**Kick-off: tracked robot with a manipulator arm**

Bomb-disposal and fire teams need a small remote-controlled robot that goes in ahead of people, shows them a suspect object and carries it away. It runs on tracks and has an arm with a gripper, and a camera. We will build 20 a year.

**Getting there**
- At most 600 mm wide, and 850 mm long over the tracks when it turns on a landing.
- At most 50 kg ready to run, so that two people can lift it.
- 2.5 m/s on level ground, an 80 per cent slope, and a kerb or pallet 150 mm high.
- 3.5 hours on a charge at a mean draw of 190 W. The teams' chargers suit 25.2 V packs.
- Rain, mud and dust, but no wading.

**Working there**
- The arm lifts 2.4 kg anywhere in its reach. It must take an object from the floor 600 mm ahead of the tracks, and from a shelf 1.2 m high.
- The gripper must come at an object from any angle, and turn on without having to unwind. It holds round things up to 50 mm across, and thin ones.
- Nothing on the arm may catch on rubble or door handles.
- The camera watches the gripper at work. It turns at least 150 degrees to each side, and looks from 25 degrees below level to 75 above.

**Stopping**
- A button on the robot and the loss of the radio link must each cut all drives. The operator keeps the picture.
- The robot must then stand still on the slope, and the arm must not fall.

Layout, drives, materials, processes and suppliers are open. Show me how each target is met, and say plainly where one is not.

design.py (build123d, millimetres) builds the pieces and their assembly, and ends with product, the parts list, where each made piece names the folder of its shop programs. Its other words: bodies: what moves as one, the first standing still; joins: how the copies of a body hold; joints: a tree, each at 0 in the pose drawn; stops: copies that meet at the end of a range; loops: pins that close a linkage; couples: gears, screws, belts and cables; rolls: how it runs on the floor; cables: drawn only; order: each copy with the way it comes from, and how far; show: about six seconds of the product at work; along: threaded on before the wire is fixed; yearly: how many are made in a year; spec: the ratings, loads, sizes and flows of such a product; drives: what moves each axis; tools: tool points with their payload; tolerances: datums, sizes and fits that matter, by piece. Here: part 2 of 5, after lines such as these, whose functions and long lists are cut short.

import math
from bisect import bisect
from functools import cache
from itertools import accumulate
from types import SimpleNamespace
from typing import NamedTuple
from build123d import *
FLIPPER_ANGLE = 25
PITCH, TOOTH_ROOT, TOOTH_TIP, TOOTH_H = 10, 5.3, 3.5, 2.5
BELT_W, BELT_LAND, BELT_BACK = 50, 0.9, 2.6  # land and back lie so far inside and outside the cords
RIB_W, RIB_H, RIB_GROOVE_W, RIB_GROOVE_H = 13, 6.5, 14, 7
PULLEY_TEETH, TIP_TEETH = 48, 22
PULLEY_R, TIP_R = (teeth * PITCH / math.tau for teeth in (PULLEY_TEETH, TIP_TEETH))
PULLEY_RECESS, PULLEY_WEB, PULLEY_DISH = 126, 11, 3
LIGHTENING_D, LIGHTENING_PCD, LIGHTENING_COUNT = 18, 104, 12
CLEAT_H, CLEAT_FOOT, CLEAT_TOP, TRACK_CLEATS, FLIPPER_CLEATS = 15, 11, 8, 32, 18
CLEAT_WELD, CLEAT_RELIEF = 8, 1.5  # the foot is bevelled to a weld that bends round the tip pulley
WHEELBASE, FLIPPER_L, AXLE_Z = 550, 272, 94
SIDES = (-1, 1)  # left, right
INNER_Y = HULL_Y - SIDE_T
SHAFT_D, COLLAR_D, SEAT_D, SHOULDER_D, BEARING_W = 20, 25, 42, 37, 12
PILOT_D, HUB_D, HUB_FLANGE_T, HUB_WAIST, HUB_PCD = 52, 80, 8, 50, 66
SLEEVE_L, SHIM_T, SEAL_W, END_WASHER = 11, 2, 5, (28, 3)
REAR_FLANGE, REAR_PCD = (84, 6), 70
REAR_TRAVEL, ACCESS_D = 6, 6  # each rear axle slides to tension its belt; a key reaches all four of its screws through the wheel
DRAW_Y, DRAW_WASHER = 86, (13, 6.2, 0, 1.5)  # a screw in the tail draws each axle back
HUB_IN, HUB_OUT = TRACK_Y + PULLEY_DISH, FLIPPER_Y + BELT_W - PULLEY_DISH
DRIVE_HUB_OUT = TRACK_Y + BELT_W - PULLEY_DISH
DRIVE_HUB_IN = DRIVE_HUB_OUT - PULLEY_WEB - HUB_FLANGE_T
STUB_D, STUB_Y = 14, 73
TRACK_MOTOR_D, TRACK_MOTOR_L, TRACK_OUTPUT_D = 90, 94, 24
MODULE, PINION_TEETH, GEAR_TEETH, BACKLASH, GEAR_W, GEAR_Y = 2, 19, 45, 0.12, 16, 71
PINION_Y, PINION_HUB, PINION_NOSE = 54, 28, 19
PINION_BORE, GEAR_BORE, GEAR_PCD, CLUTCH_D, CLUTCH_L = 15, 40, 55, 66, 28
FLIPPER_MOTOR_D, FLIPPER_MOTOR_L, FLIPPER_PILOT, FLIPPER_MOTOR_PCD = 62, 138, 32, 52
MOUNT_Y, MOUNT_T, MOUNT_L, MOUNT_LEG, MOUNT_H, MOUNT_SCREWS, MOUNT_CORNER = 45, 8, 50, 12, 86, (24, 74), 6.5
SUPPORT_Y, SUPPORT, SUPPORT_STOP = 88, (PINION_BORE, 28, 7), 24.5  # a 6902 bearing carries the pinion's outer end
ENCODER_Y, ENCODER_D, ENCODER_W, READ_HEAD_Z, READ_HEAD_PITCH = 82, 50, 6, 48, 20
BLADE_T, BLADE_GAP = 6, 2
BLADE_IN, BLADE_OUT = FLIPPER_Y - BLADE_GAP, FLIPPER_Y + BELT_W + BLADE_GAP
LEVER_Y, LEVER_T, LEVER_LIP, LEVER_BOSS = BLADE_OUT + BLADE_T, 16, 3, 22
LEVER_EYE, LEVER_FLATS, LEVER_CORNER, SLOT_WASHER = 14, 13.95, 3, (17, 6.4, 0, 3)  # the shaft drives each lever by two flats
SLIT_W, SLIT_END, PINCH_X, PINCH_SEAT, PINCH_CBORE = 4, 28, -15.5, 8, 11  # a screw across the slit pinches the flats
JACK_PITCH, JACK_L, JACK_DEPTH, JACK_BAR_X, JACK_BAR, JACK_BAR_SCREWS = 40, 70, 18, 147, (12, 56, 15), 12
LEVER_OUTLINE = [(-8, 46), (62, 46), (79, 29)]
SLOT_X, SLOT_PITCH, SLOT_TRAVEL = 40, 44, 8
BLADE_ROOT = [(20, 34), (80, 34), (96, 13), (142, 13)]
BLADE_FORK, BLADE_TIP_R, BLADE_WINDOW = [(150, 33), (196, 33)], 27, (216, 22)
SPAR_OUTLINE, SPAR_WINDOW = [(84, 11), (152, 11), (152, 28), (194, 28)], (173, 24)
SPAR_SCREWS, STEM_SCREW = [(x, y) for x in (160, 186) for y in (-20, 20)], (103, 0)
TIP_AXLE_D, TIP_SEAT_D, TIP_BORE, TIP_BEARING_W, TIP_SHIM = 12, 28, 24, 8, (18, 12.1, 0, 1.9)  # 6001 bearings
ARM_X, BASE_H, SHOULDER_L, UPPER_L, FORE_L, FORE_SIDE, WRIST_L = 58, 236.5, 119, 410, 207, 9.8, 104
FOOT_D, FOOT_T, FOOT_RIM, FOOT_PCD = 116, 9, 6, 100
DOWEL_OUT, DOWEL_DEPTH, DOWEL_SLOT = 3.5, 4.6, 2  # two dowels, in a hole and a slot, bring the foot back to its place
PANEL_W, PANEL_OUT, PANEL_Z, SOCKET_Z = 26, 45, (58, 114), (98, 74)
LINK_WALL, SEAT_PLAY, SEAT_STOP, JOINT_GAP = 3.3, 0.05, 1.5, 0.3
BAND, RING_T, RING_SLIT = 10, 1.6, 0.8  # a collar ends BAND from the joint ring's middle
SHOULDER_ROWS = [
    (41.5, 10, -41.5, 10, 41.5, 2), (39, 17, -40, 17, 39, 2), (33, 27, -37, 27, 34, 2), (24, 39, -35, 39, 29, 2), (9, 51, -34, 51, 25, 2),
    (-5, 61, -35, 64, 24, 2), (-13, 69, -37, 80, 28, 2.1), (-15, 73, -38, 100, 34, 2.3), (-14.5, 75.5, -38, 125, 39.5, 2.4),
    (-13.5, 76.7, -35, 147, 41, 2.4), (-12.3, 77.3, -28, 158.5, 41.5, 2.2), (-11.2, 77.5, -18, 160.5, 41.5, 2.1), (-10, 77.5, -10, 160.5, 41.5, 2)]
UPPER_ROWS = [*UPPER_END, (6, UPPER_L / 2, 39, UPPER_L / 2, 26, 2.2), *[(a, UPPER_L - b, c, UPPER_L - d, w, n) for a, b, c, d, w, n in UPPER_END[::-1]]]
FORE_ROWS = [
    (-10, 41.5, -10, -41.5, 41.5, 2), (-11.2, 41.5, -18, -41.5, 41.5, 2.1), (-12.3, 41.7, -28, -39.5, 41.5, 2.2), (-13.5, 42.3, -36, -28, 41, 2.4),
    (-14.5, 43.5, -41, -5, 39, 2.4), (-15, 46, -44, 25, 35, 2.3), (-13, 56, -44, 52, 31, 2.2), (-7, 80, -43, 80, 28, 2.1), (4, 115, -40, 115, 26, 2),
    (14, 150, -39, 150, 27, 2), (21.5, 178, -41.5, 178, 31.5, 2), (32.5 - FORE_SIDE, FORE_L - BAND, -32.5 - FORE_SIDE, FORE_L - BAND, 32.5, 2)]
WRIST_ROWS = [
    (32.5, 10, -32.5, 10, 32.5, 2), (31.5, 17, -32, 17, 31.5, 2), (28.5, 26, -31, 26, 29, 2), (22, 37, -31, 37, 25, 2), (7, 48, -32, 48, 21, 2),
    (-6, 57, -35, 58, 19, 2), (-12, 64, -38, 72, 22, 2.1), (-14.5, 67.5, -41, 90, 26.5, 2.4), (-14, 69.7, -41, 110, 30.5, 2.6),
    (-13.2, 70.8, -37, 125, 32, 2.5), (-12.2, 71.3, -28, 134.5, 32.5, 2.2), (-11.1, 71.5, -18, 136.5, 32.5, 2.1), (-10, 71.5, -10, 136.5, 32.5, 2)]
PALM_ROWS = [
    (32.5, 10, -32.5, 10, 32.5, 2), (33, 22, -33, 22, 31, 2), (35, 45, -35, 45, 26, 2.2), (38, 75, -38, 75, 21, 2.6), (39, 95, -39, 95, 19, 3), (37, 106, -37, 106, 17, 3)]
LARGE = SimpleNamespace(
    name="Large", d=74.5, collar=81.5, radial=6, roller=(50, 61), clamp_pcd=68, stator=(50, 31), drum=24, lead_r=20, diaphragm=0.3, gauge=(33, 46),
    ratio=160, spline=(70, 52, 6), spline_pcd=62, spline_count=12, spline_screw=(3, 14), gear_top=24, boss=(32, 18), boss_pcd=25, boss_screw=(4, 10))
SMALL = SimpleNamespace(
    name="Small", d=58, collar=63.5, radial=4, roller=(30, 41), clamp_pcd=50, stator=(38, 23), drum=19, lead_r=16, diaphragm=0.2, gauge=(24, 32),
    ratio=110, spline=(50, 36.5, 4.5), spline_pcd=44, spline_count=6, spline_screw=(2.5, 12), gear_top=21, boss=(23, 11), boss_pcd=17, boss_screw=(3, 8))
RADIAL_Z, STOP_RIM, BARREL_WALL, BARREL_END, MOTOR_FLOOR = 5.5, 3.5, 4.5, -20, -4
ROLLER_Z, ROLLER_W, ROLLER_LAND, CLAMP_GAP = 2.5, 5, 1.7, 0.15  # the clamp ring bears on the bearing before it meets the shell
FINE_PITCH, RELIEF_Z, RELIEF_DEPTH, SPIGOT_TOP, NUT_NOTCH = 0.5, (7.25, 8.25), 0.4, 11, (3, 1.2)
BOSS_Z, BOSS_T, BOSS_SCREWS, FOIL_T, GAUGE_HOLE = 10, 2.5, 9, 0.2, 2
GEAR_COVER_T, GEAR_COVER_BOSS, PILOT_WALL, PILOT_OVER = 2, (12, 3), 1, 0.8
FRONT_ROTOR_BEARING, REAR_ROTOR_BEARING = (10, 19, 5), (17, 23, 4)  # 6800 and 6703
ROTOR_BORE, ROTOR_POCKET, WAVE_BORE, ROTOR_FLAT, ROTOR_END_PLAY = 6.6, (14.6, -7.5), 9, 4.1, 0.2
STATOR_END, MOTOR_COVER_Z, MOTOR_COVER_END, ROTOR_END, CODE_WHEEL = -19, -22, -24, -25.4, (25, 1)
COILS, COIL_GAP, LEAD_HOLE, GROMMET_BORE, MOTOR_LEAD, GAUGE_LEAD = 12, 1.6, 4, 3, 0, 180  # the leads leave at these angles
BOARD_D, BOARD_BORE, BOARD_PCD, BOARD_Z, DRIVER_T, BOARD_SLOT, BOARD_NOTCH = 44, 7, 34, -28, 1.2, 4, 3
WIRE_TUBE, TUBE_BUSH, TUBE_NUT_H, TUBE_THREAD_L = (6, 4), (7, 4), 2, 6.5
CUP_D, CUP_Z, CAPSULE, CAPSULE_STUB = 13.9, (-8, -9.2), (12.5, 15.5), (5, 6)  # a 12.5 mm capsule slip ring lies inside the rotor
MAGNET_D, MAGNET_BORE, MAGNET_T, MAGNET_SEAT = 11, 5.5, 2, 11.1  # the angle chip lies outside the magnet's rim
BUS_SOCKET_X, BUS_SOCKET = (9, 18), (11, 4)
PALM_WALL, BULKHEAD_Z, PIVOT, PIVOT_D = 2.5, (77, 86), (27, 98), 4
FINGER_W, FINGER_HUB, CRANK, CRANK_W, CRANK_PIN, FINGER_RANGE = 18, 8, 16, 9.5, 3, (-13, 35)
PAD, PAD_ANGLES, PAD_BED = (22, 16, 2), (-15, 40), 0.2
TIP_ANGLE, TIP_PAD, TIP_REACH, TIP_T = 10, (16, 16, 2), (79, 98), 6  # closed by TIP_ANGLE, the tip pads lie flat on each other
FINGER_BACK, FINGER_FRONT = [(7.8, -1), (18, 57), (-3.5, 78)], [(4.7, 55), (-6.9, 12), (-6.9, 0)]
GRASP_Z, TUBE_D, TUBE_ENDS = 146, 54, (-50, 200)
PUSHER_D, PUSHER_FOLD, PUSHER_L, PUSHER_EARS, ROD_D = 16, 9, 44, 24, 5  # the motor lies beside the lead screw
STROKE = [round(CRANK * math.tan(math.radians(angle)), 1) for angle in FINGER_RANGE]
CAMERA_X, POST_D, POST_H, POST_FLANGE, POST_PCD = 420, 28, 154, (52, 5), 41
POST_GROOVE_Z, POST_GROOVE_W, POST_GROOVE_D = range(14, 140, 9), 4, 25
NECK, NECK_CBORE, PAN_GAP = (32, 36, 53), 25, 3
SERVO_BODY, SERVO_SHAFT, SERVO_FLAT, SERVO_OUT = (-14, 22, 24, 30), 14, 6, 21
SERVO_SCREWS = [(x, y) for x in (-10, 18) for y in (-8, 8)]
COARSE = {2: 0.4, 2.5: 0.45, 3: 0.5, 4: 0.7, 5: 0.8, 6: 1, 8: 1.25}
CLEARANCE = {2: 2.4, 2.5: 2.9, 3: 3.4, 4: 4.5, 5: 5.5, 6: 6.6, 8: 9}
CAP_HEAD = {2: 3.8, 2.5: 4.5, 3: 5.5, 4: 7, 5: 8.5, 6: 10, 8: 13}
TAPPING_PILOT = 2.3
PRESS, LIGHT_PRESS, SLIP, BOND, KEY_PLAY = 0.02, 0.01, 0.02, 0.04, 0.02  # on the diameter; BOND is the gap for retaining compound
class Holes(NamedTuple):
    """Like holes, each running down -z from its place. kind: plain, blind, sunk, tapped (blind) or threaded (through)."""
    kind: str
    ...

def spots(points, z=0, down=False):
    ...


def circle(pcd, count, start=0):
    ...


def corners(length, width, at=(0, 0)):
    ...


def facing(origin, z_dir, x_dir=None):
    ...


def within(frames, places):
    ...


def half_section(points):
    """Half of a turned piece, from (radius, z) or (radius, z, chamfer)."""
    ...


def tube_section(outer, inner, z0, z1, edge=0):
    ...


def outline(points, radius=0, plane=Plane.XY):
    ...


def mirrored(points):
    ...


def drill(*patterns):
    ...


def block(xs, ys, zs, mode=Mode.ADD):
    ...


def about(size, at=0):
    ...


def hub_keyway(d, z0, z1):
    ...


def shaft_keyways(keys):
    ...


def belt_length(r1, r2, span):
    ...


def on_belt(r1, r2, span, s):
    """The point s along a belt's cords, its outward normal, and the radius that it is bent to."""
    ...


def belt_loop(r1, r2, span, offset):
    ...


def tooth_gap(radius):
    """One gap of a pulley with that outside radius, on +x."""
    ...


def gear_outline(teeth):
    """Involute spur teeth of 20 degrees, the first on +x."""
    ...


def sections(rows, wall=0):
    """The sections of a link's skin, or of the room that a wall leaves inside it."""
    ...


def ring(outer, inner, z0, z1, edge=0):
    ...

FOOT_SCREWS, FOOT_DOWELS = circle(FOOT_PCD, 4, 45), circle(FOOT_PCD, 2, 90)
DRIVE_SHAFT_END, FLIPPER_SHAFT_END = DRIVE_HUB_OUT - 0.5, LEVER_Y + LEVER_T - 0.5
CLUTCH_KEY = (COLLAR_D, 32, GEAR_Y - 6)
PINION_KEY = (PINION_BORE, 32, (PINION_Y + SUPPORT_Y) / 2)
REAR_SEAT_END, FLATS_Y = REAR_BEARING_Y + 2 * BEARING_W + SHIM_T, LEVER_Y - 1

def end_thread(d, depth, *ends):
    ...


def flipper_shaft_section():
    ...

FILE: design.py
def make_flipper_shaft():
    """Each end screw clamps the bearings' inner rings, the sleeves and the lever against the collar."""
    with BuildPart() as part:
        revolve(flipper_shaft_section(), Axis.Z)
        shaft_keyways([CLUTCH_KEY])
        with Locations(*[(i * (LEVER_FLATS + SHAFT_D) / 2, 0, j * (FLATS_Y + LEVER_T)) for i in SIDES for j in SIDES]):
            Box(SHAFT_D, SHAFT_D, 2 * LEVER_T, mode=Mode.SUBTRACT)
        drill(end_thread(8, 15, FLIPPER_SHAFT_END, -FLIPPER_SHAFT_END))
    return part.part


def make_seal_sleeve():
    return ring(COLLAR_D, SHAFT_D + 0.05, 0, SLEEVE_L, 0.4)


def make_hub_spacer():
    return ring(COLLAR_D, SHAFT_D + 1, HUB_IN + BEARING_W, HUB_OUT - BEARING_W)


def make_end_washer():
    return ring(END_WASHER[0], CLEARANCE[8], 0, END_WASHER[1], 0.4)


def hub_holes(*tops):
    return Holes("threaded", 5, HUB_FLANGE_T, [place for z, down in tops for place in spots(circle(HUB_PCD, 6), z, down)])


PULLEY_PILOT = PILOT_D - 0.15
DRIVE_HUB_HOLES = hub_holes((DRIVE_HUB_IN + HUB_FLANGE_T, False))
DRIVE_HUB_ACCESS = Holes("plain", ACCESS_D, HUB_FLANGE_T, spots(circle(REAR_PCD, 4, 45), DRIVE_HUB_IN + HUB_FLANGE_T))
FRONT_HUB_HOLES = hub_holes((HUB_OUT - PULLEY_WEB, False), (HUB_IN + PULLEY_WEB, True))


def make_drive_hub():
    bore, pilot, face = SHAFT_D / 2, PULLEY_PILOT / 2, DRIVE_HUB_IN + HUB_FLANGE_T
    with BuildPart() as part:
        revolve(half_section([
            (bore, DRIVE_HUB_IN, 0.4), (HUB_D / 2, DRIVE_HUB_IN, 0.5), (HUB_D / 2, face), (pilot, face), (pilot, DRIVE_HUB_OUT, 0.8), (bore, DRIVE_HUB_OUT, 0.4)]), Axis.Z)
        hub_keyway(SHAFT_D, DRIVE_HUB_IN, DRIVE_HUB_OUT)
        drill(DRIVE_HUB_HOLES, DRIVE_HUB_ACCESS)
    return part.part


def make_front_hub():
    """Joins a main belt's front pulley to a flipper's root pulley, and turns on the flipper shaft."""
    seat, pilot, face = (SEAT_D - PRESS) / 2, PULLEY_PILOT / 2, HUB_OUT - PULLEY_WEB
    half = [(HUB_WAIST / 2, face - HUB_FLANGE_T), (HUB_D / 2, face - HUB_FLANGE_T), (HUB_D / 2, face), (pilot, face), (pilot, HUB_OUT, 0.8),
            (seat, HUB_OUT, 0.5), (seat, HUB_OUT - BEARING_W), (SHOULDER_D / 2, HUB_OUT - BEARING_W)]
    with BuildPart() as part:
        revolve(half_section([*half, *[(r, HUB_IN + HUB_OUT - z, *edge) for r, z, *edge in half[::-1]]]), Axis.Z)
        drill(FRONT_HUB_HOLES)
    return part.part


def pulley_rim(radius):
    r, (a, b) = radius - BELT_LAND, about(RIB_GROOVE_W, BELT_W / 2)
    return [(r, 0), (r, a), (r - RIB_GROOVE_H, a), (r - RIB_GROOVE_H, b), (r, b), (r, BELT_W)]


def pulley_teeth(radius, teeth):
    with BuildSketch() as gaps:
        with PolarLocations(0, teeth):
            add(tooth_gap(radius - BELT_LAND))
    extrude(gaps.sketch, BELT_W, (0, 0, 1), mode=Mode.SUBTRACT)


WEB_TOP = BELT_W - PULLEY_DISH
PULLEY_HOLES = Holes("plain", CLEARANCE[5], PULLEY_WEB, spots(circle(HUB_PCD, 6), WEB_TOP))
PULLEY_ACCESS = Holes("plain", ACCESS_D, PULLEY_WEB, spots(circle(REAR_PCD, 4, 45), WEB_TOP))
LIGHTENING_HOLES = Holes("plain", LIGHTENING_D, PULLEY_WEB, spots(circle(LIGHTENING_PCD, LIGHTENING_COUNT, 15), WEB_TOP))


def pulley_section():
    recess, bore = PULLEY_RECESS / 2, PILOT_D / 2
    return half_section([*pulley_rim(PULLEY_R), (recess, BELT_W, 0.8), (recess, WEB_TOP), (bore, WEB_TOP), (bore, WEB_TOP - PULLEY_WEB, 0.6), (recess, WEB_TOP - PULLEY_WEB), (recess, 0, 0.8)])


def make_track_pulley():
    with BuildPart() as part:
        revolve(pulley_section(), Axis.Z)
        pulley_teeth(PULLEY_R, PULLEY_TEETH)
        drill(PULLEY_HOLES, PULLEY_ACCESS, LIGHTENING_HOLES)
    return part.part


def tip_pulley_section():
    seat, bore = TIP_SEAT_D / 2 - 0.04, TIP_BORE / 2
    return half_section([*pulley_rim(TIP_R), (seat, BELT_W, 0.5), (seat, BELT_W - TIP_BEARING_W), (bore, BELT_W - TIP_BEARING_W), (bore, TIP_BEARING_W), (seat, TIP_BEARING_W), (seat, 0, 0.5)])


def make_tip_pulley():
    with BuildPart() as part:
        revolve(tip_pulley_section(), Axis.Z)
        pulley_teeth(TIP_R, TIP_TEETH)
    return part.part


TRACK, FLIPPER = (PULLEY_R, PULLEY_R, WHEELBASE), (PULLEY_R, TIP_R, FLIPPER_L)
FLIPPER_PHASE = -FLIPPER_ANGLE * PULLEY_TEETH / 360 % 1 * PITCH  # the belt's first tooth lies in a gap of the root pulley


def belt(path, phase=0):
    teeth = round(belt_length(*path) / PITCH)
    flanks = [(-TOOTH_ROOT / 2, 0), (-TOOTH_TIP / 2, TOOTH_H), (TOOTH_TIP / 2, TOOTH_H), (TOOTH_ROOT / 2, 0)]
    inside = []
    for k in range(teeth):
        point, normal, _ = on_belt(*path, phase + k * belt_length(*path) / teeth)
        inside += [tuple(point + Vector(normal.Y, -normal.X) * along - normal * (BELT_LAND - 0.05 + deep))[:2] for along, deep in flanks]
    with BuildPart() as part:
        extrude(belt_loop(*path, BELT_BACK), BELT_W / 2, (0, 0, 1), both=True)
        extrude(outline(inside), BELT_W / 2, both=True, mode=Mode.SUBTRACT)
        extrude(belt_loop(*path, 0) - belt_loop(*path, -BELT_LAND - RIB_H), RIB_W / 2, (0, 0, 1), both=True)
    return part.part


def make_track_belt():
    return belt(TRACK)


def make_flipper_belt():
    return belt(FLIPPER, FLIPPER_PHASE)


CLEAT_OUTLINE = mirrored([(0, CLEAT_WELD / 2), (CLEAT_RELIEF, CLEAT_FOOT / 2), (CLEAT_H, CLEAT_TOP / 2)])


def make_cleat():
    with BuildPart() as part:
        extrude(outline(CLEAT_OUTLINE), BELT_W / 2, both=True)
    return part.part


def cleat_places(path, count, start):
    """Where a belt's cleats stand. On a pulley each weld bends with the belt's back."""
    stations = [on_belt(*path, start + k * belt_length(*path) / count) for k in range(count)]
    return [facing(point + normal * (BELT_BACK - CLEAT_WELD ** 2 / 8 / (radius + BELT_BACK)), (0, 0, 1), normal) for point, normal, radius in stations]


TRACK_MOTOR_HOLES = [
    Holes("threaded", 5, 13, spots(circle(REAR_PCD, 4, 45), INNER_Y)),
    Holes("threaded", 6, 14, [facing((TRACK_MOTOR_D / 2 - 4, 0, DRAW_Y), (1, 0, 0))])]


def make_track_motor():
    r, room, z0 = TRACK_MOTOR_D / 2, TRACK_OUTPUT_D / 2 + 0.05, INNER_Y - TRACK_MOTOR_L
    with BuildPart() as part:
        revolve(half_section([
            (0, z0), (r - 12, z0, 1), (r - 12, z0 + 18), (r, z0 + 18, 2), (r, z0 + 56, 1), (r - 4, z0 + 56), (r - 4, INNER_Y, 1), (PILOT_D / 2 - 0.03, INNER_Y),
            (PILOT_D / 2 - 0.03, INNER_Y + 3, 0.5), (15, INNER_Y + 3), (15, INNER_Y - 1), (room, INNER_Y - 1), (room, STUB_Y - 3), (0, STUB_Y - 3)]), Axis.Z)
        drill(*TRACK_MOTOR_HOLES)
    return part.part


def make_track_motor_output():
    with BuildPart() as part:
        revolve(tube_section(TRACK_OUTPUT_D, STUB_D, STUB_Y - 3, INNER_Y - 1), Axis.Z)
        hub_keyway(STUB_D, STUB_Y - 3, INNER_Y)
    return part.part


# ======================================================================== flippers

GEAR_HOLES = Holes("sunk", 5, GEAR_W, spots(circle(GEAR_PCD, 4, 45), GEAR_Y + GEAR_W))
CLUTCH_HOLES = Holes("threaded", 5, 11, spots(circle(GEAR_PCD, 4, 45), GEAR_Y))
CLUTCH_SET, ENCODER_SET = (
    Holes("threaded", d, r - COLLAR_D / 2, [facing((0, r, z), (0, 1, 0))]) for d, r, z in ((5, CLUTCH_D / 2 - 9, GEAR_Y - CLUTCH_L + 5), (3, ENCODER_D / 2, ENCODER_Y + ENCODER_W / 2)))
FLIPPER_MOTOR_SCREWS = circle(FLIPPER_MOTOR_PCD, 4, 45)
FLIPPER_MOTOR_HOLES = Holes("threaded", 5, 10, spots(FLIPPER_MOTOR_SCREWS, MOUNT_Y))


def make_flipper_gear():
    with BuildPart() as part:
        extrude(Pos(0, 0, GEAR_Y) * gear_outline(GEAR_TEETH), GEAR_W, (0, 0, 1))
        Hole(GEAR_BORE / 2, GEAR_Y + GEAR_W)
        drill(GEAR_HOLES)
    return part.part


def pinion_section(rim):
    bore, hub, nose, face = PINION_BORE / 2, PINION_HUB / 2, PINION_NOSE / 2, GEAR_Y + GEAR_W
    return half_section([(bore, PINION_Y), (hub, PINION_Y, 0.5), (hub, GEAR_Y), (rim / 2, GEAR_Y), (rim / 2, face), (nose, face), (nose, SUPPORT_Y), (bore, SUPPORT_Y)])


def make_flipper_pinion():
    """Its long hub takes the key. It lies between the output shaft's shoulder and the outer bearing."""
    with BuildPart() as part:
        revolve(pinion_section(MODULE * (PINION_TEETH + 3)), Axis.Z)
        with BuildSketch(Plane.XY.offset(GEAR_Y)) as gaps:
            Circle(MODULE * PINION_TEETH)
            add(gear_outline(PINION_TEETH), mode=Mode.SUBTRACT)
        extrude(gaps.sketch, GEAR_W, (0, 0, 1), mode=Mode.SUBTRACT)
        hub_keyway(PINION_BORE, PINION_Y, SUPPORT_Y)
    return part.part


def make_slip_clutch():
    bore, r, spigot, z0 = COLLAR_D / 2 + 0.02, CLUTCH_D / 2, GEAR_BORE / 2 - 0.01, GEAR_Y - CLUTCH_L
    with BuildPart() as part:
        revolve(half_section([(bore, z0), (r - 9, z0, 1), (r - 9, z0 + 9), (r, z0 + 9, 1), (r, GEAR_Y), (spigot, GEAR_Y), (spigot, GEAR_Y + GEAR_W, 0.5), (bore, GEAR_Y + GEAR_W)]), Axis.Z)
        hub_keyway(COLLAR_D, z0, GEAR_Y + GEAR_W)
        drill(CLUTCH_HOLES, CLUTCH_SET)
    return part.part


OUTPUT_COLLAR, OUTPUT_START = 17, MOUNT_Y - 16


def make_flipper_motor():
    r, z0, room = FLIPPER_MOTOR_D / 2, MOUNT_Y - FLIPPER_MOTOR_L, OUTPUT_COLLAR / 2 + 0.05
    with BuildPart() as part:
        revolve(half_section([
            (0, z0), (r - 9, z0, 1), (r - 9, z0 + 26), (r - 5, z0 + 26, 1), (r - 5, z0 + 76), (r, z0 + 76, 1), (r, MOUNT_Y), (FLIPPER_PILOT / 2 - 0.01, MOUNT_Y),
            (FLIPPER_PILOT / 2 - 0.01, MOUNT_Y + 4, 0.5), (room, MOUNT_Y + 4), (room, OUTPUT_START), (0, OUTPUT_START)]), Axis.Z)
        drill(FLIPPER_MOTOR_HOLES)
    return part.part


def make_flipper_motor_output():
    r, collar, shoulder, end = (PINION_BORE - SLIP) / 2, OUTPUT_COLLAR / 2, PINION_Y - 0.4, SUPPORT_Y + SUPPORT[2]
    with BuildPart() as part:
        revolve(half_section([(0, OUTPUT_START), (collar, OUTPUT_START), (collar, shoulder), (r, shoulder), (r, end, 0.8), (0, end)]), Axis.Z)
        shaft_keyways([PINION_KEY])
    return part.part


def mount_holes():
    return [
        Holes("plain", CLEARANCE[5], MOUNT_T, spots(FLIPPER_MOTOR_SCREWS, MOUNT_Y + MOUNT_T)),
        Holes("plain", CAP_HEAD[5] + 0.5, INNER_Y - SUPPORT_Y, spots(FLIPPER_MOTOR_SCREWS, INNER_Y)),
        Holes("tapped", 5, 10, spots(corners(*MOUNT_SCREWS), INNER_Y)),
        Holes("blind", 4, 10, spots([(0, y) for y in about(MOUNT_SCREWS[1])], INNER_Y))]


def mount_window():
    with BuildSketch(Plane.YZ) as window:
        with Locations((0, (MOUNT_Y + MOUNT_T + SUPPORT_Y) / 2)):
            RectangleRounded(MOUNT_H - 2 * MOUNT_LEG, SUPPORT_Y - MOUNT_Y - MOUNT_T, MOUNT_CORNER)
    return window.sketch


def make_flipper_motor_mount():
    """A closed frame round the pinion, with the motor's pilot on one side of it and the bearing on the other."""
    seat, stop = (SUPPORT[1] - LIGHT_PRESS) / 2, SUPPORT_Y + SUPPORT[2]
    with BuildPart() as part:
        with BuildSketch(Plane.XY.offset(MOUNT_Y)):
            RectangleRounded(MOUNT_L, MOUNT_H, 4)
        extrude(amount=INNER_Y - MOUNT_Y)
        extrude(mount_window(), MOUNT_L, both=True, mode=Mode.SUBTRACT)
        revolve(half_section([
            (0, MOUNT_Y), (FLIPPER_PILOT / 2, MOUNT_Y), (FLIPPER_PILOT / 2, GEAR_Y), (seat, GEAR_Y), (seat, stop), (SUPPORT_STOP / 2, stop), (SUPPORT_STOP / 2, INNER_Y), (0, INNER_Y)]),
            Axis.Z, mode=Mode.SUBTRACT)
        drill(*mount_holes())
    return part.part


def make_encoder_ring():
    with BuildPart() as part:
        revolve(tube_section(ENCODER_D, COLLAR_D + 0.04, ENCODER_Y, ENCODER_Y + ENCODER_W), Axis.Z)
        drill(ENCODER_SET)
    return part.part


READ_HEAD_HOLES = Holes("threaded", 4, 10, spots([(x, READ_HEAD_Z) for x in about(READ_HEAD_PITCH)], INNER_Y))


def make_read_head():
    with BuildPart() as part:
        block(about(READ_HEAD_PITCH + 10), (ENCODER_D / 2 + 2, READ_HEAD_Z + 4), (ENCODER_Y - 2, INNER_Y))
        drill(READ_HEAD_HOLES)
    return part.part


def lever_eye():
    with BuildSketch() as eye:
        RectangleRounded(SHAFT_D + 0.05, LEVER_EYE, LEVER_CORNER)
    return eye.sketch


def lever_outline():
    with BuildSketch(Plane.XY.offset(LEVER_Y - LEVER_LIP)) as plate:
        Polygon(*mirrored(LEVER_OUTLINE)[::-1], align=None)
        Circle(LEVER_BOSS)
        fillet(plate.vertices().filter_by(lambda v: abs(v.Y) > 1), 6)
    return plate.sketch


LEVER_MIDDLE = LEVER_Y + LEVER_T / 2
PINCH = facing((PINCH_X, PINCH_SEAT, LEVER_MIDDLE), (0, 1, 0))
PINCH_HOLES = [
    Holes("plain", CLEARANCE[6], PINCH_SEAT - SLIT_W / 2, [PINCH]),
    Holes("threaded", 6, LEVER_BOSS - 5, [PINCH * Pos(0, 0, -PINCH_SEAT - SLIT_W / 2)])]
JACK_HOLES = Holes("tapped", 6, JACK_DEPTH, [facing((LEVER_OUTLINE[-1][0], y, LEVER_MIDDLE), (1, 0, 0)) for y in about(JACK_PITCH)])


def make_flipper_lever():
    """Is pinched on the shaft's flats. Two jack bolts push the blade along between its lips to tension the belt."""
    with BuildPart() as part:
        extrude(lever_outline(), LEVER_T + LEVER_LIP)
        with BuildSketch(Plane.XY.offset(LEVER_Y)):
            add(lever_eye())
            SlotCenterToCenter(2 * SLIT_END, SLIT_W)
            with Locations(*[(SLOT_X, y) for y in about(SLOT_PITCH)]):
                SlotCenterToCenter(SLOT_TRAVEL, CLEARANCE[6])
        extrude(amount=LEVER_T, mode=Mode.SUBTRACT)
        block(about(4 * LEVER_OUTLINE[-1][0]), about(2 * BLADE_ROOT[0][1] + 0.3), (LEVER_Y - LEVER_LIP, LEVER_Y), Mode.SUBTRACT)
        revolve(PINCH * tube_section(PINCH_CBORE, 0, 0, LEVER_BOSS), Axis(PINCH), mode=Mode.SUBTRACT)
        drill(*PINCH_HOLES, JACK_HOLES)
    return part.part


BAR_SCREWS = [(JACK_BAR_X, y) for y in about(JACK_BAR_SCREWS)]
JACK_BAR_HOLES = Holes("plain", CLEARANCE[5], JACK_BAR[2], spots(BAR_SCREWS, JACK_BAR[2]))


def make_tension_bar():
    """The jack bolts' heads bear on it."""
    with BuildPart() as part:
        block(about(JACK_BAR[0], JACK_BAR_X), about(JACK_BAR[1]), (0, JACK_BAR[2]))
        drill(JACK_BAR_HOLES)
    return part.part


CLAMP_HOLES = Holes("threaded", 6, BLADE_T, spots([(SLOT_X, y) for y in about(SLOT_PITCH)], BLADE_T))


def blade(root, screws):
    with BuildPart() as part:
        with BuildSketch() as plate:
            Polygon(*mirrored([*root, *BLADE_FORK, (FLIPPER_L, BLADE_TIP_R)])[::-1], align=None)
            fillet(plate.vertices().filter_by(lambda v: v.X < FLIPPER_L), 4)
            with Locations((FLIPPER_L, 0)):
                Circle(BLADE_TIP_R)
                Circle(CLEARANCE[6] / 2, mode=Mode.SUBTRACT)
            with Locations((BLADE_WINDOW[0], 0)):
                Circle(BLADE_WINDOW[1] / 2, mode=Mode.SUBTRACT)
            with Locations(*screws):
                Circle(CLEARANCE[5] / 2, mode=Mode.SUBTRACT)
        extrude(amount=BLADE_T)
        if root:
            drill(CLAMP_HOLES)
    return part.part


def make_outer_blade():
    return blade(BLADE_ROOT, [*SPAR_SCREWS, STEM_SCREW, *BAR_SCREWS])


def make_inner_blade():
    return blade([], SPAR_SCREWS)


def spar_holes():
    return [Holes("tapped", 5, 12, spots([*SPAR_SCREWS, STEM_SCREW, *BAR_SCREWS], BLADE_OUT)), Holes("tapped", 5, 12, spots(SPAR_SCREWS, BLADE_IN, down=True))]


def make_flipper_spar():
    with BuildPart() as part:
        with BuildSketch(Plane.XY.offset(BLADE_IN)) as plan:
            Polygon(*mirrored(SPAR_OUTLINE)[::-1], align=None)
            fillet(plan.vertices().filter_by(lambda v: abs(v.Y) < SPAR_OUTLINE[-1][1]), 10)
            fillet(plan.vertices().filter_by(lambda v: abs(v.Y) > SPAR_OUTLINE[-1][1] - 0.1), 4)
            with Locations((SPAR_WINDOW[0], 0)):
                Circle(SPAR_WINDOW[1] / 2, mode=Mode.SUBTRACT)
        extrude(amount=BLADE_OUT - BLADE_IN)
        drill(*spar_holes())
    return part.part


TIP_AXLE_HOLES = end_thread(6, 13, BLADE_OUT - BLADE_IN, 0)


def make_tip_axle():
    with BuildPart() as part:
        revolve(tube_section(TIP_AXLE_D - SLIP, 0, 0, BLADE_OUT - BLADE_IN, 0.5), Axis.Z)
        drill(TIP_AXLE_HOLES)
    return part.part


# ======================================================================== actuators

def radial_places(size, diameter, z):
    return [Rot(0, 0, 90 + 360 * (k + 0.5) / size.radial) * facing((diameter / 2, 0, z), (1, 0, 0)) for k in range(size.radial)]


def polar(r, angle):
    return circle(2 * r, 1, angle)[0]


def barrel_points(size):
    return circle(size.stator[0] + BARREL_WALL, 3, 30)


def gauge_r(size):
    """The torque sensor's lead passes the flexspline's boss here."""
    return size.boss[0] / 2 + 0.5


def motor_shell_holes(size):
    d, length = size.boss_screw
    return [
        Holes("tapped", 3, 6.5, radial_places(size, size.d, -RADIAL_Z)),
        Holes("tapped", d, length - BOSS_T + 1.5 * COARSE[d], spots(circle(size.boss_pcd, BOSS_SCREWS), BOSS_Z)),
        Holes("tapped", 2, 5, spots(barrel_points(size), BARREL_END, down=True)),
        Holes("plain", GAUGE_HOLE, SPIGOT_TOP - MOTOR_FLOOR, spots([polar(gauge_r(size), GAUGE_LEAD)], MOTOR_FLOOR, down=True))]


def spigot_thread(size, start):
    """The ring nut's thread; the bearing slides over it."""
    return Holes("threaded", size.roller[0] - 1, SPIGOT_TOP - start, [Pos(0, 0, SPIGOT_TOP)], FINE_PITCH)


def motor_shell_section(size, relieved=True):
    r, stator, spigot, seat = size.d / 2, size.stator[0] / 2, size.roller[0] / 2, (FRONT_ROTOR_BEARING[1] - LIGHT_PRESS) / 2
    rim, barrel, stop, bore = r + STOP_RIM / 2, stator + BARREL_WALL, MOTOR_FLOOR + FRONT_ROTOR_BEARING[2], FRONT_ROTOR_BEARING[0] / 2 + 0.75
    thread, pilot = spigot_thread(size, RELIEF_Z[1]).d / 2, size.boss[0] / 2 + 0.01
    relief = [(thread - RELIEF_DEPTH, RELIEF_Z[0]), (thread - RELIEF_DEPTH, RELIEF_Z[1]), (thread, RELIEF_Z[1])] if relieved else [(thread, RELIEF_Z[0])]
    return half_section([
        (stator + 0.02, BARREL_END, 0.4), (barrel, BARREL_END, 0.3), (barrel, -BAND), (r, -BAND, 0.6), (r, -SEAT_STOP), (rim, -SEAT_STOP), (rim, -JOINT_GAP),
        (spigot + ROLLER_LAND, -JOINT_GAP), (spigot + ROLLER_LAND, ROLLER_Z), (spigot, ROLLER_Z), (spigot, RELIEF_Z[0], 0.3), *relief,
        (thread, SPIGOT_TOP, 0.3), (pilot, SPIGOT_TOP, 0.3), (pilot, BOSS_Z), (bore, BOSS_Z), (bore, stop + 0.5), (seat - 1.4, stop + 0.5), (seat - 1.4, stop), (seat, stop),
        (seat, MOTOR_FLOOR, 0.3), (stator - 2, MOTOR_FLOOR), (stator - 2, MOTOR_FLOOR - 1), (stator + 0.02, MOTOR_FLOOR - 1)])


def motor_shell(size):
    """Holds the stator and the front rotor bearing; its spigot carries the output bearing and the flexspline."""
    with BuildPart() as part:
        revolve(motor_shell_section(size), Axis.Z)
        drill(*motor_shell_holes(size))
    return part.part


def ring_nut_section(size, bore):
    r, z0, mouth = size.roller[0] / 2 + ROLLER_LAND, ROLLER_Z + ROLLER_W, (spigot_thread(size, 0).d - bore) / 2 + 0.2
    return half_section([(bore / 2, z0, mouth), (r, z0, 0.2), (r, SPIGOT_TOP, 0.2), (bore / 2, SPIGOT_TOP, mouth)])


def ring_nut(size):
    """Clamps the output bearing's inner ring. A tube spanner takes its four notches."""
    width, depth = NUT_NOTCH
    with BuildPart() as part:
        revolve(ring_nut_section(size, spigot_thread(size, 0).d), Axis.Z)
        with Locations((0, 0, SPIGOT_TOP)), PolarLocations(0, 2, angular_range=180):
            Box(size.d, width, 2 * depth, mode=Mode.SUBTRACT)
    return part.part


def spline_z(size):
    return size.gear_top - size.spline[2]


def spline_points(size):
    return circle(size.spline_pcd, size.spline_count, 180 / size.spline_count)


def clamp_points(size):
    return circle(size.clamp_pcd, 2 * size.radial, 90 / size.radial)


def gear_shell_holes(size):
    d, length = size.spline_screw
    return [
        Holes("threaded", 3, (size.d - size.roller[1]) / 2, radial_places(size, size.d, RADIAL_Z)),
        Holes("tapped", d, length - GEAR_COVER_T - size.spline[2] + 1.5 * COARSE[d], spots(spline_points(size), spline_z(size))),
        Holes("tapped", 2, 4.6, spots(clamp_points(size), ROLLER_Z + CLAMP_GAP, down=True))]


def gear_shell_section(size):
    r, seat, pilot, face = size.d / 2, size.roller[1] / 2, size.spline[0] / 2, spline_z(size)
    z0, z1, stop = ROLLER_Z + CLAMP_GAP, size.gear_top + PILOT_OVER, ROLLER_Z + ROLLER_W
    return half_section([
        (seat, z0, 0.3), (r, z0, 0.3), (r, BAND, 0.5), (pilot + PILOT_WALL, BAND), (pilot + PILOT_WALL, z1, 0.2), (pilot, z1, 0.3), (pilot, face),
        (seat - ROLLER_LAND, face), (seat - ROLLER_LAND, stop), (seat, stop)])


def gear_shell(size):
    """Holds the output bearing's outer ring, and centres the circular spline and the gear cover."""
    with BuildPart() as part:
        revolve(gear_shell_section(size), Axis.Z)
        drill(*gear_shell_holes(size))
    return part.part


def clamp_ring_holes(size):
    return Holes("sunk", 2, ROLLER_Z - JOINT_GAP, spots(clamp_points(size), JOINT_GAP, down=True))


def clamp_ring_section(size):
    r, bore, rim, stop = size.d / 2 - 0.2, size.roller[1] / 2 - ROLLER_LAND, (size.d + STOP_RIM) / 2, SEAT_STOP - CLAMP_GAP
    return half_section([(bore, JOINT_GAP), (rim, JOINT_GAP), (rim, stop), (r, stop), (r, ROLLER_Z), (bore, ROLLER_Z)])


def clamp_ring(size):
    """Clamps the output bearing's outer ring. Its screws dish it until its edge meets the shell; the link then stops on its rim."""
    with BuildPart() as part:
        revolve(clamp_ring_section(size), Axis.Z)
        drill(clamp_ring_holes(size))
    return part.part


def rotor_seats(size):
    """The ground diameters, each with its ends: rear bearing, front bearing, the way to it, and wave generator."""
    d, _, width = FRONT_ROTOR_BEARING
    return [(REAR_ROTOR_BEARING[0] + LIGHT_PRESS, ROTOR_END, STATOR_END), (d + LIGHT_PRESS, MOTOR_FLOOR, MOTOR_FLOOR + width),
            (d - BOND, MOTOR_FLOOR + width, spline_z(size)), (WAVE_BORE + LIGHT_PRESS, spline_z(size), size.gear_top - 0.5)]


def rotor_shaft_section(size):
    (rear, _, _), (front, _, seat_end), (neck, _, shoulder), (end, _, top) = ((d / 2, z0, z1) for d, z0, z1 in rotor_seats(size))
    drum, bore, bush, (pocket, floor) = (size.drum - BOND) / 2, ROTOR_BORE / 2, TUBE_BUSH[0] / 2, ROTOR_POCKET
    return half_section([
        (pocket / 2, ROTOR_END, 0.3), (rear, ROTOR_END, 0.3), (rear, STATOR_END), (rear + 0.65, STATOR_END), (rear + 0.65, STATOR_END + 1), (drum, STATOR_END + 2),
        (drum, MOTOR_FLOOR - 3), (drum + 1, MOTOR_FLOOR - 3), (drum + 1, MOTOR_FLOOR - 1.5), (front + 1.2, MOTOR_FLOOR - 1.5), (front + 1.2, MOTOR_FLOOR),
        (front, MOTOR_FLOOR), (front, seat_end), (neck, seat_end), (neck, shoulder), (end, shoulder), (end, top, 0.3), (bore, top),
        (bore, floor + TUBE_BUSH[1]), (bush, floor + TUBE_BUSH[1]), (bush, floor), (pocket / 2, floor)])


def rotor_shaft(size):
    """The rotor is bonded on its drum. The wave generator is pressed on its end, against a shoulder, and driven by a flat."""
    with BuildPart() as part:
        revolve(rotor_shaft_section(size), Axis.Z)
        block((ROTOR_FLAT, WAVE_BORE), about(WAVE_BORE), (spline_z(size), size.gear_top), Mode.SUBTRACT)
    return part.part


BOARD_SCREWS = circle(BOARD_PCD, 3, 90)


def lead_points(size):
    return [polar(size.lead_r, angle) for angle in (MOTOR_LEAD, GAUGE_LEAD)]


def motor_cover_holes(size):
    under, thick = lambda points: spots(points, MOTOR_COVER_Z, down=True), STATOR_END - MOTOR_COVER_Z
    return [
        Holes("plain", CLEARANCE[2], BARREL_END - MOTOR_COVER_Z, under(barrel_points(size))),
        Holes("threaded", 2, thick, under(BOARD_SCREWS)),
        Holes("plain", LEAD_HOLE, thick, under(lead_points(size)))]


def motor_cover_section(size):
    pilot, seat, stop = size.stator[0] / 2, (REAR_ROTOR_BEARING[1] - LIGHT_PRESS) / 2, STATOR_END - REAR_ROTOR_BEARING[2] - ROTOR_END_PLAY
    return half_section([
        (seat - 0.9, MOTOR_COVER_END), (seat + 1.5, MOTOR_COVER_END, 0.3), (seat + 1.5, MOTOR_COVER_Z), (pilot + BARREL_WALL, MOTOR_COVER_Z, 0.3), (pilot + BARREL_WALL, BARREL_END),
        (pilot, BARREL_END), (pilot, STATOR_END, 0.3), (seat, STATOR_END, 0.3), (seat, stop), (seat - 0.9, stop)])


def motor_cover(size):
    with BuildPart() as part:
        revolve(motor_cover_section(size), Axis.Z)
        drill(*motor_cover_holes(size))
    return part.part


def gear_cover_holes(size):
    return Holes("plain", CLEARANCE[size.spline_screw[0]], GEAR_COVER_T, spots(spline_points(size), size.gear_top + GEAR_COVER_T))


def tube_top(size):
    return size.gear_top + GEAR_COVER_BOSS[1] + TUBE_NUT_H


def tube_thread(top, length):
    return Holes("threaded", WIRE_TUBE[0], length, [Pos(0, 0, top)], FINE_PITCH)


def gear_cover_thread(size):
    return tube_thread(size.gear_top + GEAR_COVER_BOSS[1], GEAR_COVER_BOSS[1])


def gear_cover_section(size):
    r, boss, z0 = (size.spline[0] - BOND) / 2, GEAR_COVER_BOSS[0] / 2, size.gear_top
    return half_section([(0, z0), (r, z0, 0.3), (r, z0 + GEAR_COVER_T, 0.3), (boss, z0 + GEAR_COVER_T), (boss, z0 + GEAR_COVER_BOSS[1], 0.3), (0, z0 + GEAR_COVER_BOSS[1])])


def gear_cover(size):
    """Clamps the circular spline and carries the wire tube."""
    with BuildPart() as part:
        revolve(gear_cover_section(size), Axis.Z)
        drill(gear_cover_holes(size), gear_cover_thread(size))
    return part.part


CAPSULE_END = CUP_Z[1] - CAPSULE[1]
CUP_END, STUB_END = CAPSULE_END - MAGNET_T, CAPSULE_END - CAPSULE_STUB[1]


def wire_tube_section(size):
    (outer, inner), cup, seat, top = WIRE_TUBE, CUP_D / 2, (CAPSULE[0] + BOND) / 2, tube_top(size)
    return half_section([
        (inner / 2, top, 0.3), (outer / 2, top, 0.3), (outer / 2, CUP_Z[0]), (cup, CUP_Z[0], 0.3), (cup, CUP_END), (seat, CUP_END, 0.3), (seat, CUP_Z[1]), (inner / 2, CUP_Z[1])])


def wire_tube(size):
    """Its cup holds the slip ring and the output magnet. It runs in a bush in the rotor shaft, is screwed into the gear cover, and is locked there by a nut."""
    with BuildPart() as part:
        revolve(wire_tube_section(size), Axis.Z)
    return part.part


def make_magnet_holder():
    """Centres the output magnet in the wire tube's cup, and keeps it away from the steel rotor shaft."""
    return ring(CAPSULE[0], MAGNET_SEAT, CUP_END, CAPSULE_END, 0.1)


def make_slip_ring_brush_block():
    """The capsule's case."""
    with BuildPart() as part:
        revolve(tube_section(CAPSULE[0], CAPSULE_STUB[0] + 0.06, CAPSULE_END, CUP_Z[1]), Axis.Z)
        revolve(tube_section(CAPSULE[0], 0, CUP_Z[1] - 1, CUP_Z[1]), Axis.Z)
    return part.part


def make_slip_ring_drum():
    return ring(CAPSULE_STUB[0], 0, STUB_END, CUP_Z[1] - 1.05, 0.3)


BOARD_BACK = BOARD_Z - DRIVER_T


def make_drum_grommet():
    """Turns the slip ring's drum with the board, and lets it find its own centre."""
    bore, r = (CAPSULE_STUB[0] - PRESS) / 2, (BOARD_BORE + PRESS) / 2
    with BuildPart() as part:
        revolve(half_section([(bore, BOARD_Z), (r, BOARD_Z), (r, BOARD_BACK), (r + 1, BOARD_BACK), (r + 1, BOARD_BACK - 1), (bore, BOARD_BACK - 1)]), Axis.Z)
    return part.part


def make_bus_socket():
    with BuildPart() as part:
        block(BUS_SOCKET_X, about(BUS_SOCKET[0]), (0, BUS_SOCKET[1]))
    return part.part


def joint_ring(size):
    """A slit band, made smaller than the collar that it springs onto. It lies between two links' shoulders and hides their screws."""
    r, half = size.collar / 2 - 0.3, BAND - 0.3
    with BuildPart() as part:
        revolve(half_section([(r + 0.65, -half), (r + RING_T, -half, 0.4), (r + RING_T, half, 0.4), (r, half), (r, 0), (r + 0.65, -1)]), Axis.Z)
        block((-size.collar, 0), about(RING_SLIT), about(2 * BAND), Mode.SUBTRACT)
    return part.part


def flexspline_holes(size):
    return Holes("plain", CLEARANCE[size.boss_screw[0]], BOSS_T, spots(circle(size.boss_pcd, BOSS_SCREWS), BOSS_Z + BOSS_T))


def flexspline(size):
    r, (boss, bore), top = size.spline[1] / 2 - 0.1, size.boss, BOSS_Z + BOSS_T
    with BuildPart() as part:
        revolve(half_section([
            (bore / 2, BOSS_Z), (boss / 2, BOSS_Z), (boss / 2, top - size.diaphragm), (r, top - size.diaphragm),
            (r, size.gear_top - 0.5), (r - 0.5, size.gear_top - 0.5), (r - 0.5, top), (bore / 2, top)]), Axis.Z)
        drill(flexspline_holes(size))
    return part.part


def circular_spline(size):
    with BuildPart() as part:
        revolve(tube_section(*size.spline[:2], spline_z(size), size.gear_top), Axis.Z)
        drill(Holes("plain", CLEARANCE[size.spline_screw[0]], size.spline[2], spots(spline_points(size), size.gear_top)))
    return part.part


def wave_generator(size):
    heights = spline_z(size), size.gear_top - 0.5
    with BuildPart() as part:
        revolve(tube_section(size.spline[1] - 1.3, WAVE_BORE, *heights), Axis.Z)
        block((ROTOR_FLAT + KEY_PLAY, WAVE_BORE), about(WAVE_BORE), heights)
    return part.part


def roller_ring(size, outer):
    bore, outside = size.roller
    middle = (bore + outside) / 2
    return ring(*((outside, middle + 0.05) if outer else (middle - 0.05, bore)), ROLLER_Z, ROLLER_Z + ROLLER_W)


def stator(size):
    outside, bore = size.stator
    with BuildPart() as part:
        revolve(tube_section(outside, bore, STATOR_END, MOTOR_FLOOR - 1), Axis.Z)
        with PolarLocations((outside + bore) / 4 - 0.5, COILS):  # gaps between the coils
            Box((outside - bore) / 2 - 2, COIL_GAP, -2 * STATOR_END, mode=Mode.SUBTRACT)
    return part.part


def rotor(size):
    return ring(size.stator[1] - 0.8, size.drum, STATOR_END + 2, MOTOR_FLOOR - 3)


def foil_z(size):
    return BOSS_Z + BOSS_T - size.diaphragm - FOIL_T


def torque_gauge(size):
    """Bonded under the flexspline's diaphragm, which is the flexure: all of the joint's torque shears it. A whole ring of grids cancels the wave generator's ripple."""
    return ring(size.gauge[1], size.gauge[0], foil_z(size), foil_z(size) + FOIL_T)


def make_large_clamp_ring():
    return clamp_ring(LARGE)

def make_small_clamp_ring():
    return clamp_ring(SMALL)


def make_large_ring_nut():
    return ring_nut(LARGE)


def make_small_ring_nut():
    return ring_nut(SMALL)


def make_large_motor_shell():
    return motor_shell(LARGE)


def make_small_motor_shell():
    return motor_shell(SMALL)


def make_large_gear_shell():
    return gear_shell(LARGE)


def make_small_gear_shell():
    return gear_shell(SMALL)


def make_large_rotor_shaft():
    return rotor_shaft(LARGE)


def make_small_rotor_shaft():
    return rotor_shaft(SMALL)


def make_large_motor_cover():
    return motor_cover(LARGE)


def make_small_motor_cover():
    return motor_cover(SMALL)


def make_large_gear_cover():
    return gear_cover(LARGE)


def make_small_gear_cover():
    return gear_cover(SMALL)


def make_large_wire_tube():
    return wire_tube(LARGE)


def make_small_wire_tube():
    return wire_tube(SMALL)


def make_large_joint_ring():
    return joint_ring(LARGE)


def make_small_joint_ring():
    return joint_ring(SMALL)


def driver_board_outline():
    """The motor's lead comes up through the slot, and by it the board slides off the slip ring's leads. The torque sensor's lead takes the notch."""
    with BuildSketch() as board:
        Circle(BOARD_D / 2)
        Circle(BOARD_BORE / 2, mode=Mode.SUBTRACT)
        Rectangle(BOARD_D, BOARD_SLOT, MOTOR_LEAD, align=(Align.MIN, Align.CENTER), mode=Mode.SUBTRACT)
        with Locations(polar(BOARD_D / 2, GAUGE_LEAD)):
            Circle(BOARD_NOTCH / 2, mode=Mode.SUBTRACT)
    return board.sketch


def make_driver_board():
    """Its sensors face the motor, and all its sockets lie on the back, in the open."""
    with BuildPart() as part:
        extrude(driver_board_outline(), DRIVER_T)
        drill(Holes("plain", 2.2, DRIVER_T, spots(BOARD_SCREWS, DRIVER_T)))
    return part.part


# ======================================================================== links

def seat(origin, way):
    """Where an actuator sits in a link: at the joint ring's middle, with z into the link."""
    return facing(origin, way, (1, 0, 0))


BASE_SEATS = [(LARGE, seat((0, 0, BASE_H), (0, 0, -1)))]
SHOULDER_SEATS = [(LARGE, seat((0, 0, 0), (0, 0, 1))), (LARGE, seat((0, 0, SHOULDER_L), (0, -1, 0)))]
UPPER_SEATS = [(LARGE, seat((0, 0, 0), (0, 1, 0))), (LARGE, seat((0, 0, UPPER_L), (0, 1, 0)))]
FORE_SEATS = [(LARGE, seat((0, 0, 0), (0, -1, 0))), (SMALL, seat((0, -FORE_SIDE, FORE_L), (0, 0, -1)))]
WRIST_SEATS = [(SMALL, seat((0, 0, 0), (0, 0, 1))), (SMALL, seat((0, 0, WRIST_L), (0, -1, 0)))]
PALM_SEATS = [(SMALL, seat((0, 0, 0), (0, 0, 1)))]


def collar_holes(size, place):
    return Holes("sunk", 3, (size.collar - size.d) / 2, within([place], radial_places(size, size.collar, RADIAL_Z)))


def collars(seats, play=SEAT_PLAY):
    for size, place in seats:
        r, bore = size.collar / 2, (size.d + play) / 2
        revolve(place * half_section([(bore, SEAT_STOP, 0.3), (r, SEAT_STOP), (r, BAND), (bore, BAND)]), Axis(place))
        drill(collar_holes(size, place))


def link(rows, seats):
    with BuildPart() as part:
        loft(sections(rows))
        loft(sections(rows, LINK_WALL), mode=Mode.SUBTRACT)
        collars(seats)
    return part.part


def make_shoulder_link():
    return link(SHOULDER_ROWS, SHOULDER_SEATS)


def make_upper_arm():
    return link(UPPER_ROWS, UPPER_SEATS)


def make_forearm():
    return link(FORE_ROWS, FORE_SEATS)


def make_wrist_link():
    return link(WRIST_ROWS, WRIST_SEATS)


BASE_R = SHOULDER_ROWS[0][4]
BASE_SKIN = [(FOOT_D / 2, 0), (FOOT_D / 2, FOOT_RIM), (BASE_R, FOOT_T), (BASE_R, BASE_H - BAND)]
FOOT_HOLES = Holes("plain", CLEARANCE[6], FOOT_T, spots(FOOT_SCREWS, FOOT_T))
FOOT_DOWEL_HOLE = Holes("blind", 4, DOWEL_DEPTH, spots(FOOT_DOWELS[:1], down=True))
FOOT_SPOT_D, FOOT_SPOT_Z = 12, FOOT_RIM - 0.5
BASE_SOCKETS = Holes("threaded", 12, PANEL_OUT - BASE_R + LINK_WALL + 0.5, [facing((PANEL_OUT, 0, z), (1, 0, 0)) for z in SOCKET_Z], 1)


def base_body():
    with BuildPart() as part:
        revolve(half_section([(0, 0), *BASE_SKIN, (0, BASE_SKIN[-1][1])]), Axis.Z)
        fillet(part.edges().filter_by(GeomType.CIRCLE).filter_by_position(Axis.Z, FOOT_T - 0.1, FOOT_T + 0.1), 2.5)
        with BuildSketch(Plane.YZ.offset(PANEL_OUT)):
            with Locations((0, sum(PANEL_Z) / 2)):
                SlotOverall(PANEL_Z[1] - PANEL_Z[0], PANEL_W, rotation=90)
        extrude(amount=-10, taper=-8)
        fillet(part.edges(Select.NEW), 2)
    return part.part


def foot_slot():
    with BuildSketch() as slot:
        with Locations(FOOT_DOWELS[1]):
            SlotCenterToCenter(DOWEL_SLOT, 4 + SLIP, rotation=90)
    return slot.sketch


def make_arm_base():
    with BuildPart() as part:
        add(base_body())
        Hole(BASE_R - LINK_WALL, BASE_H)
        collars(BASE_SEATS)
        with Locations(*spots(FOOT_SCREWS, FOOT_SPOT_Z)):
            Cylinder(FOOT_SPOT_D / 2, FOOT_T, align=(Align.CENTER, Align.CENTER, Align.MIN), mode=Mode.SUBTRACT)
        extrude(foot_slot(), DOWEL_DEPTH, mode=Mode.SUBTRACT)
        drill(FOOT_HOLES, FOOT_DOWEL_HOLE, BASE_SOCKETS)
    return part.part


def make_connector():
    """An M12 panel socket with its cable plug."""
    with BuildPart() as part:
        revolve(half_section([(0, -8), (6, -8), (6, 0), (8, 0), (8, 3), (6, 3), (6, 6), (7.3, 6), (7.3, 17), (6, 17), (6, 28), (4, 35), (0, 35)]), Axis.Z)
    return part.part


# ======================================================================== hand; the fingers close along y

ROD_Y, CRANK_REACH = PIVOT[0] - CRANK, CRANK / math.cos(math.radians(FINGER_RANGE[1])) + 0.3
FINGER_SIDES = [Rot(0, 0, 0), Rot(0, 0, 180)]
PUSHER_SCREWS = spots([(x, ROD_Y) for x in about(PUSHER_EARS)], BULKHEAD_Z[0] - 2, down=True)
ACROSS = lambda y, z: facing((0, y, z), (1, 0, 0), (0, 1, 0))


def make_palm():
    slot = about(FINGER_W + 0.8)
    with BuildPart() as room:
        loft(sections(PALM_ROWS, PALM_WALL))
        split(bisect_by=Plane.XY.offset(BULKHEAD_Z[0]), keep=Keep.BOTTOM)
    with BuildPart() as finger_room:
        block(slot, (PIVOT[0] - CRANK_REACH - CRANK_W / 2 - 0.8, PIVOT[0] - FINGER_HUB), (BULKHEAD_Z[1], GRASP_Z))
        block(slot, (ROD_Y, 2 * PIVOT[0]), (PIVOT[1] - FINGER_HUB - 2, GRASP_Z))
        with Locations((0, ROD_Y, BULKHEAD_Z[1])):
            Cylinder(ROD_D / 2 + 1.5, 24)
        with Locations(*PUSHER_SCREWS):
            Cylinder(TAPPING_PILOT / 2, 21)
        with Locations(ACROSS(*PIVOT)):
            Cylinder(PIVOT_D / 2 - 0.04, 60)
        with Locations(ACROSS(ROD_Y, PIVOT[1])):  # the crank pin goes in through here
            Cylinder(CRANK_PIN / 2 + 0.4, 60)
    with BuildPart() as part:
        loft(sections(PALM_ROWS))
        add(room.part, mode=Mode.SUBTRACT)
        collars(PALM_SEATS, 0.25)
        with Locations(*FINGER_SIDES):
            add(finger_room.part, mode=Mode.SUBTRACT)
    return part.part


FINGER_TIP = Rot(0, 0, -TIP_ANGLE) * Pos(TIP_PAD[2] - PAD_BED - PIVOT[0], 0)  # its y runs along the flat of the tip


def make_finger():
    """Lies with its pivot along z. Its forked crank takes the push rod's pin in a slot."""
    tip = [tuple((FINGER_TIP * Pos(at)).position)[:2] for at in ((TIP_T, TIP_REACH[1]), (0, TIP_REACH[1]), (0, TIP_REACH[0] - 6))]
    with BuildPart() as part:
        with BuildSketch() as side:
            Polygon(*FINGER_BACK, *tip, *FINGER_FRONT, align=None)
            fillet(side.vertices().sort_by(Axis.X)[-1], 16)
            fillet(side.vertices().sort_by_distance(FINGER_BACK[-1])[0], 10)
            fillet(side.vertices().sort_by(Axis.Y)[-2:], 2)
            Circle(FINGER_HUB)
            with Locations((-CRANK_REACH / 2, 0)):
                SlotCenterToCenter(CRANK_REACH, CRANK_W)
            Circle(PIVOT_D / 2 + 0.12, mode=Mode.SUBTRACT)
            with Locations((-(CRANK_REACH + CRANK - 0.3) / 2, 0)):
                SlotCenterToCenter(CRANK_REACH - CRANK + 0.3, CRANK_PIN + 0.25, mode=Mode.SUBTRACT)
        extrude(amount=FINGER_W / 2, both=True)
        block((-2 * CRANK, -FINGER_HUB - 0.5), (-FINGER_HUB, FINGER_HUB), about(ROD_D + 0.6), Mode.SUBTRACT)
    return part.part


def pad(size):
    with BuildPart() as part:
        with BuildSketch():
            RectangleRounded(*size[:2], 3)
        extrude(amount=size[2])
    return part.part


def make_finger_pad():
    return pad(PAD)


def make_tip_pad():
    return pad(TIP_PAD)


PAD_PLACES = [Pos(-PIVOT[0], GRASP_Z - PIVOT[1]) * Rot(0, 0, angle) * facing((TUBE_D / 2 + PAD[2] - PAD_BED, 0, 0), (-1, 0, 0), (0, 1, 0)) for angle in PAD_ANGLES]
TIP_PAD_PLACE = FINGER_TIP * facing((0, TIP_REACH[0] + TIP_PAD[0] / 2, 0), (-1, 0, 0), (0, 1, 0))
NUT_Z = BULKHEAD_Z[0] - 19


def make_finger_actuator():
    top, rod = BULKHEAD_Z[0], ROD_D / 2 + 0.03
    with BuildPart() as part:
        with BuildSketch(Plane.XY.offset(top)):
            SlotCenterToCenter(PUSHER_EARS, 7)
            with Locations(*[(x, 0) for x in about(PUSHER_EARS)]):
                Circle(1.6, mode=Mode.SUBTRACT)
        extrude(amount=-2)
        with BuildSketch(Plane.XY.offset(top)):
            with Locations((0, PUSHER_FOLD / 2)):
                SlotCenterToCenter(PUSHER_FOLD, PUSHER_D, rotation=90)
        extrude(amount=-PUSHER_L)
        revolve(tube_section(2 * rod + 2.4, 0, top, top + 5), Axis.Z)
        block(about(8.1), about(8.1), (NUT_Z + STROKE[0], NUT_Z + 4 + STROKE[1]), Mode.SUBTRACT)
        revolve(tube_section(2 * rod, 0, NUT_Z, top + 5), Axis.Z, mode=Mode.SUBTRACT)
    return part.part


def make_finger_push_rod():
    with BuildPart() as part:
        block(about(8), about(8), (NUT_Z, NUT_Z + 4))
        revolve(tube_section(ROD_D, 0, NUT_Z, PIVOT[1] + 3.5), Axis.Z)
        with Locations(ACROSS(0, PIVOT[1])):
            Hole((CRANK_PIN - PRESS) / 2, ROD_D)
    return part.part


# ======================================================================== camera

POST_HOLES = [
    Holes("plain", CLEARANCE[4], POST_FLANGE[1], spots(circle(POST_PCD, 4, 45), POST_FLANGE[1])),
    end_thread(8, 15, POST_H)]
SET_SCREW_Z = NECK[2] - 5
NECK_SET = Holes("threaded", 4, (NECK[0] - SERVO_SHAFT) / 2 + 0.5, [facing((-NECK[0] / 2, 0, SET_SCREW_Z), (-1, 0, 0))])


def make_camera_post():
    r, (flange, thick) = POST_D / 2, POST_FLANGE
    with BuildPart() as part:
        revolve(half_section([(0, 0), (flange / 2, 0, 0.4), (flange / 2, thick, 0.8), (r, thick, 1.5), (r, POST_H, 0.5), (0, POST_H)]), Axis.Z)
        for z in POST_GROOVE_Z:
            revolve(tube_section(flange, POST_GROOVE_D, z, z + POST_GROOVE_W), Axis.Z, mode=Mode.SUBTRACT)
        drill(*POST_HOLES)
    return part.part


def make_camera_neck():
    """Its bore takes the screw's head, and above that the pan servo's shaft."""
    with BuildPart() as part:
        with BuildSketch():
            RectangleRounded(*NECK[:2], 3)
        extrude(amount=NECK[2])
        with Locations((0, 0, NECK[2])):
            CounterBoreHole(CLEARANCE[8] / 2, SERVO_SHAFT / 2, NECK_CBORE)
        drill(NECK_SET)
    return part.part


SERVO_HOLES = Holes("threaded", 3, 9, spots(SERVO_SCREWS))
